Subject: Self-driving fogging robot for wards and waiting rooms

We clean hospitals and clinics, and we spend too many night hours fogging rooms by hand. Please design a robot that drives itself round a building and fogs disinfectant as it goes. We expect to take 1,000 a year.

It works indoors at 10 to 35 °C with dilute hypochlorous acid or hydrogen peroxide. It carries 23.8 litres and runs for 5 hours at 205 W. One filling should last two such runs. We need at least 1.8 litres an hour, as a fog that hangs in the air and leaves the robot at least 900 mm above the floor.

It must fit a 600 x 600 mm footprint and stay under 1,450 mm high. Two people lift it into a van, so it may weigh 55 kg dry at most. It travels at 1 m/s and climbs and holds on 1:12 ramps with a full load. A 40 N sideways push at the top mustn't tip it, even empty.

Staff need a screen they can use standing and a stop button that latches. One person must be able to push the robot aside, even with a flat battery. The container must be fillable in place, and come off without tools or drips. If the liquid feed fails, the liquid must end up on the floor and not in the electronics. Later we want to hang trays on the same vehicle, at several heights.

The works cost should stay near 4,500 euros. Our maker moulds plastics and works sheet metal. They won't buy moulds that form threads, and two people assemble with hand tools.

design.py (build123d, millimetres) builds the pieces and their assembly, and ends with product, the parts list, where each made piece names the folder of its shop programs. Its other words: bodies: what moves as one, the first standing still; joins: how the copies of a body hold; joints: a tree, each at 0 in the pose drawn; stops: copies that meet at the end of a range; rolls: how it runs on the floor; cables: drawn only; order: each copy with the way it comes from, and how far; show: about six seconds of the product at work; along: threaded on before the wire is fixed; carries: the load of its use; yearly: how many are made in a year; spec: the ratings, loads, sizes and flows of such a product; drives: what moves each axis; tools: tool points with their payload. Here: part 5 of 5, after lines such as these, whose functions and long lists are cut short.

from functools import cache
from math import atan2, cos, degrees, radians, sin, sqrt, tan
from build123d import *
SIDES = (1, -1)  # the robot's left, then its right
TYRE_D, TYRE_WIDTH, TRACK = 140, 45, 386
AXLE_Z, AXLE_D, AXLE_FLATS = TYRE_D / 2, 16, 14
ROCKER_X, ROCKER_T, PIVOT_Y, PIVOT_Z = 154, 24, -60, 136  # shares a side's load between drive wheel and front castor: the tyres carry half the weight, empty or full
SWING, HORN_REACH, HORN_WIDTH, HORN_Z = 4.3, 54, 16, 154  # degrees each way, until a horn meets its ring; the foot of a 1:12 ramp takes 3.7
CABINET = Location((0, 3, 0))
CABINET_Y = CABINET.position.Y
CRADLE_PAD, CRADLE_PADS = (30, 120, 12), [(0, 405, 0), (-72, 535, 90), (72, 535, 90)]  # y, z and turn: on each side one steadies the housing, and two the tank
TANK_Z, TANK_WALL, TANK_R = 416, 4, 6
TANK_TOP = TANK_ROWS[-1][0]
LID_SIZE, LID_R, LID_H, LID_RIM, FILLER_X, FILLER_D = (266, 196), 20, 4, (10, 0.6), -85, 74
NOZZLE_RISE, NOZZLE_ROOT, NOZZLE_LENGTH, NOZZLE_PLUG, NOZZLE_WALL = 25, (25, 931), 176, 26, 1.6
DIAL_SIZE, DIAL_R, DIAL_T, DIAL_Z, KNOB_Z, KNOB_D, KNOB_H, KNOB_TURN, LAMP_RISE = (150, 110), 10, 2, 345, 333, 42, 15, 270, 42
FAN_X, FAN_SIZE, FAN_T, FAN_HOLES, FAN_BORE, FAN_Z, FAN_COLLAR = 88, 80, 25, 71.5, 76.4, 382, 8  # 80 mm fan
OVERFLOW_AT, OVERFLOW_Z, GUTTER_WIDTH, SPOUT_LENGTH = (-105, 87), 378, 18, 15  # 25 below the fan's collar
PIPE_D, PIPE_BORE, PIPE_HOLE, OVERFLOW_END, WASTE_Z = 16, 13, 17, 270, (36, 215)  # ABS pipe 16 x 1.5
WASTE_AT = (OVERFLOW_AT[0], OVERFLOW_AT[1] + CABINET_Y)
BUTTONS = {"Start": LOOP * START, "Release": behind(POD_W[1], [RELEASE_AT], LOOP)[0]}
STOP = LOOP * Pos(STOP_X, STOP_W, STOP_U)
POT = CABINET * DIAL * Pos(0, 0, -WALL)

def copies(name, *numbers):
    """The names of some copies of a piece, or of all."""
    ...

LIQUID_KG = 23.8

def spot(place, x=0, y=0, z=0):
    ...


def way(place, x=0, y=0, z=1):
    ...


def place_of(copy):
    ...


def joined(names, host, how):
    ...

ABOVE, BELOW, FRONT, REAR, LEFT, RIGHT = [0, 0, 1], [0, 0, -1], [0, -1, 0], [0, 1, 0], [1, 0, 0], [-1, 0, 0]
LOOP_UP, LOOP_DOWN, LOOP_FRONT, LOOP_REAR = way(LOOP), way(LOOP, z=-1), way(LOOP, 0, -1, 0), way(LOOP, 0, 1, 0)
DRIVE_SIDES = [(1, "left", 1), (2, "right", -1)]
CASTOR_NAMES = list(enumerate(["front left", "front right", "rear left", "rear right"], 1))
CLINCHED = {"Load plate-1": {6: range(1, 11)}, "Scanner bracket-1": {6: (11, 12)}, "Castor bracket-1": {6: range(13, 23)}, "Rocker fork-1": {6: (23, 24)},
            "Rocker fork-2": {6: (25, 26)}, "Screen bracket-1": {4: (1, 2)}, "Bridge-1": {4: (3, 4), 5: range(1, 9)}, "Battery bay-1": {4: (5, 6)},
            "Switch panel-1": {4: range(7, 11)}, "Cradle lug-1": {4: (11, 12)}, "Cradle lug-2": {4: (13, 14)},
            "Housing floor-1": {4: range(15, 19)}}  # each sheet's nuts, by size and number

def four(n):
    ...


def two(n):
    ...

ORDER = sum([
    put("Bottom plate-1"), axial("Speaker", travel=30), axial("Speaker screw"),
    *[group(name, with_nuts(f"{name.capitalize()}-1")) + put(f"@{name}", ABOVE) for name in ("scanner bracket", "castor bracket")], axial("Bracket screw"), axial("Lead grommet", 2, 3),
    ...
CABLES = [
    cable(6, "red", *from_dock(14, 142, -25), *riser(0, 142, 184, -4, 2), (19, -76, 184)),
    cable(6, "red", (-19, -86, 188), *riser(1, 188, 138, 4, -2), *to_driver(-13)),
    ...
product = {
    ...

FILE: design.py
    "joins": [
        *joined(copies("Bump ring"), "Load plate-1", "glue"), *[[bush, f"Rocker-{n}", "press"] for n in (1, 2) for bush in copies("Bush", *two(n))],
        *[[f"{name} plug-{n}", f"{name} socket-{n}", how] for name, how in (("Motor", "press"), ("Head", "snap")) for n in (1, 2)],
        *[[nut, sheet, "press"] for sheet, sizes in CLINCHED.items() for d, numbers in sizes.items() for nut in copies(f"Clinch nut M{d}", *numbers)],
        *joined(copies("Standoff", *four(1)), "Load plate-1", "press"),
        *joined(copies("Standoff", *four(2)), "Screen bracket-1", "press"),
        *joined(copies("Standoff", *four(3)), "Housing floor-1", "press"),
        *joined(copies("Loom grommet"), "Load plate-1", "snap"), ["Lead grommet-1", "Bridge-1", "snap"],
        ["Lead grommet-2", "Scanner bracket-1", "snap"], ["Lead grommet-3", "Castor bracket-1", "snap"],
        *joined(copies("Rivet nut"), "Deck-1", "stake"), ["Hatch seal-1", "Deck-1", "glue"], ["Hatch grommet-1", "Hatch-1", "snap"],
        *joined(copies("Cable clamp"), "Load plate-1", "glue"),
        ["Lens-1", "Head front-1", "glue"], *joined(["Display-1", "Light sensor-1"], "Lens-1", "glue"),
        *joined(copies("Camera pane"), "Nose-1", "glue"), *joined(copies("Deck grommet"), "Deck-1", "snap"),
        *joined(["Dial-1", "Lamp-1", "Gasket-1"], "Housing-1", "glue"),
        *joined(copies("Rubber foot"), "Housing floor-1", "glue"),
        *joined(copies("Rubber foot"), "Cradle back-1", "rests"),
        *joined(copies("Nozzle"), "Nozzle hub-1", "glue"),  # solvent cement
        *joined(["Stem-1", *copies("Grip")], "Tank-1", "weld"),  # hot air
        *joined(["Tank valve-1", "Filler neck-1"], "Tank-1", "weld"),  # spin weld
        ["Overflow pipe-1", "Housing-1", "glue"], ["Tundish-1", "Waste pipe-1", "glue"],  # solvent cement
        ["Duckbill-1", "Overflow pipe-1", "press"], ["Waste pipe-1", "Deck grommet-5", "press"],
        ["Lid-1", "Tank-1", "rests"], ["Strainer-1", "Filler neck-1", "rests"], ["Breather-1", "Filler cap-1", "press"],
        *joined(copies("Cradle side"), "Cradle back-1", "weld"),  # spot welds
        *[[f"Cradle lug-{n}", f"Cradle side-{n}", "weld"] for n in (1, 2)],
        *[[name, f"Cradle side-{1 + n // len(CRADLE_PADS)}", "glue"] for n, name in enumerate(copies("Cradle pad"))],
        *[[f"{name}-{n}", f"{side.title()} cheek-1", "glue"] for name in ("Light bar", "Gutter tape") for n, side, _ in DRIVE_SIDES],
        *[[f"Trim-{n}", f"{side.title()} upright-1", "snap"] for n, side, _ in DRIVE_SIDES],
        ["Battery pad-1", "Battery bay-1", "glue"], ["Main switch-1", "Switch panel-1", "snap"], ["Thermal cut-out-1", "Disc plate-1", "glue"],
        ["Tank-1", "Gasket-1", "rests"],
        ["Nozzle hub-1", "Stem-1", "rests"],  # the O-ring also grips it, and it stays on for filling
    ],
    "joints": [
        *[{"name": f"{side} suspension", "type": "hinge", "on": "chassis", "moves": f"{side} rocker", "at": [s * ROCKER_X, PIVOT_Y, PIVOT_Z], "axis": LEFT, "range": [-SWING, SWING]}
          for _, side, s in DRIVE_SIDES],
        *[{"name": f"{side} drive", "type": "hinge", "on": f"{side} rocker", "moves": f"{side} wheel", "at": [s * TRACK / 2, 0, AXLE_Z], "axis": LEFT} for _, side, s in DRIVE_SIDES],
        *[{"name": f"{name} swivel", "type": "hinge", "on": body, "moves": f"{name} fork", "at": spot(place_of(f"Castor fork-{n}")), "axis": ABOVE}
          for (n, name), body in zip(CASTOR_NAMES, ("left rocker", "right rocker", "chassis", "chassis"))],
        *[{"name": f"{name} castor", "type": "hinge", "on": f"{name} fork", "moves": f"{name} wheel", "at": spot(place_of(f"Castor wheel-{n}")), "axis": LEFT} for n, name in CASTOR_NAMES],
        {"name": "mist knob", "type": "hinge", "on": "chassis", "moves": "knob", "at": spot(POT), "axis": way(POT, z=-1), "range": [-KNOB_TURN / 2, KNOB_TURN / 2]},
        {"name": "mist fan", "type": "hinge", "on": "chassis", "moves": "fan", "at": spot(place_of("Fan rotor-1")), "axis": ABOVE},
        {"name": "stop", "type": "slide", "on": "chassis", "moves": "stop button", "at": spot(STOP), "axis": LOOP_DOWN, "range": [0, 4]},
        *[{"name": name.lower(), "type": "slide", "on": "chassis", "moves": f"{name.lower()} button", "at": spot(seat), "axis": way(seat, z=-1), "range": [0, 1.5]}
          for name, seat in BUTTONS.items()],
    ],
    "stops": [{"joint": f"{side} suspension", "at": end * SWING, "between": [f"Rocker-{n}", ring]}
              for n, side, _ in DRIVE_SIDES for end, ring in zip(SIDES, copies("Bump ring", *two(n)))],
    "drives": [
        *[{"joint": f"{side} drive", "by": [f"Hub stator-{n}", f"Hub rotor-{n}"], "rated": 6.5, "peak": 13, "speed": 1200, "brake": True} for n, side, _ in DRIVE_SIDES],
        {"joint": "mist fan", "by": ["Fan frame-1", "Fan rotor-1"], "rated": 0.004, "peak": 0.008, "speed": 18000},
    ],
    "rolls": {"along": FRONT, "wheels": [[f"{side} drive", f"Tyre-{n}"] for n, side, _ in DRIVE_SIDES] + [[f"{name} castor", f"Castor wheel-{n}"] for n, name in CASTOR_NAMES]},
    "tools": [{"on": "Tank-1", "at": [0, CABINET_Y, (TANK_Z + TANK_TOP) / 2], "payload_kg": LIQUID_KG}],
    "carries": [{"on": ["Tank-1"], "newtons": round(9.81 * LIQUID_KG)}],
    "cables": CABLES,
    "order": ORDER,
    "show": [
        {"move": {"start": 1.5, "mist knob": -KNOB_TURN / 2}, "seconds": 0.5},
        {"light": True, "move": {"start": 0, "mist knob": 120, "mist fan": 720}, "seconds": 1},
        {"move": {"roll": 600, "mist fan": 3600}, "seconds": 2.5},
        {"move": {"roll": 520, "mist fan": 4320, **{f"{name} swivel": 180 for _, name in CASTOR_NAMES}}, "seconds": 0.7},
        {"move": {"roll": 200, "mist fan": 5760}, "seconds": 1.3},
        {"light": False, "move": {"stop": 4}, "seconds": 0.4},
        {"move": {"release": 1.5}, "seconds": 0.3},
        {"move": {"roll": 0}, "seconds": 1.2},
        {"move": {"release": 0}, "seconds": 0.3},
    ],
    "spec": {"size": [500, 516, 1288], "grams": 44000, "volts": 25.9, "watts": 205, "run_hours": 5,
             "flows": [{"of": "air", "bar": 0, "in": spot(CABINET, FAN_X + 25, 0, FAN_Z + 5), "out": spot(place_of("Nozzle-1"), z=NOZZLE_LENGTH - 5), "bore": 6},
                       {"of": "water", "bar": 0.04, "in": spot(CABINET, FILLER_X, 0, TANK_TOP - 60), "out": spot(place_of("Float valve-1"), z=-34), "bore": 3},
                       {"of": "water", "bar": 0, "in": spot(CABINET, *OVERFLOW_AT, OVERFLOW_Z - 5), "out": spot(CABINET, *OVERFLOW_AT, OVERFLOW_END + 5), "bore": 8},
                       {"of": "water", "bar": 0, "in": [*WASTE_AT, WASTE_Z[1] - 5], "out": [*WASTE_AT, WASTE_Z[0] + 5], "bore": 8}]},
}
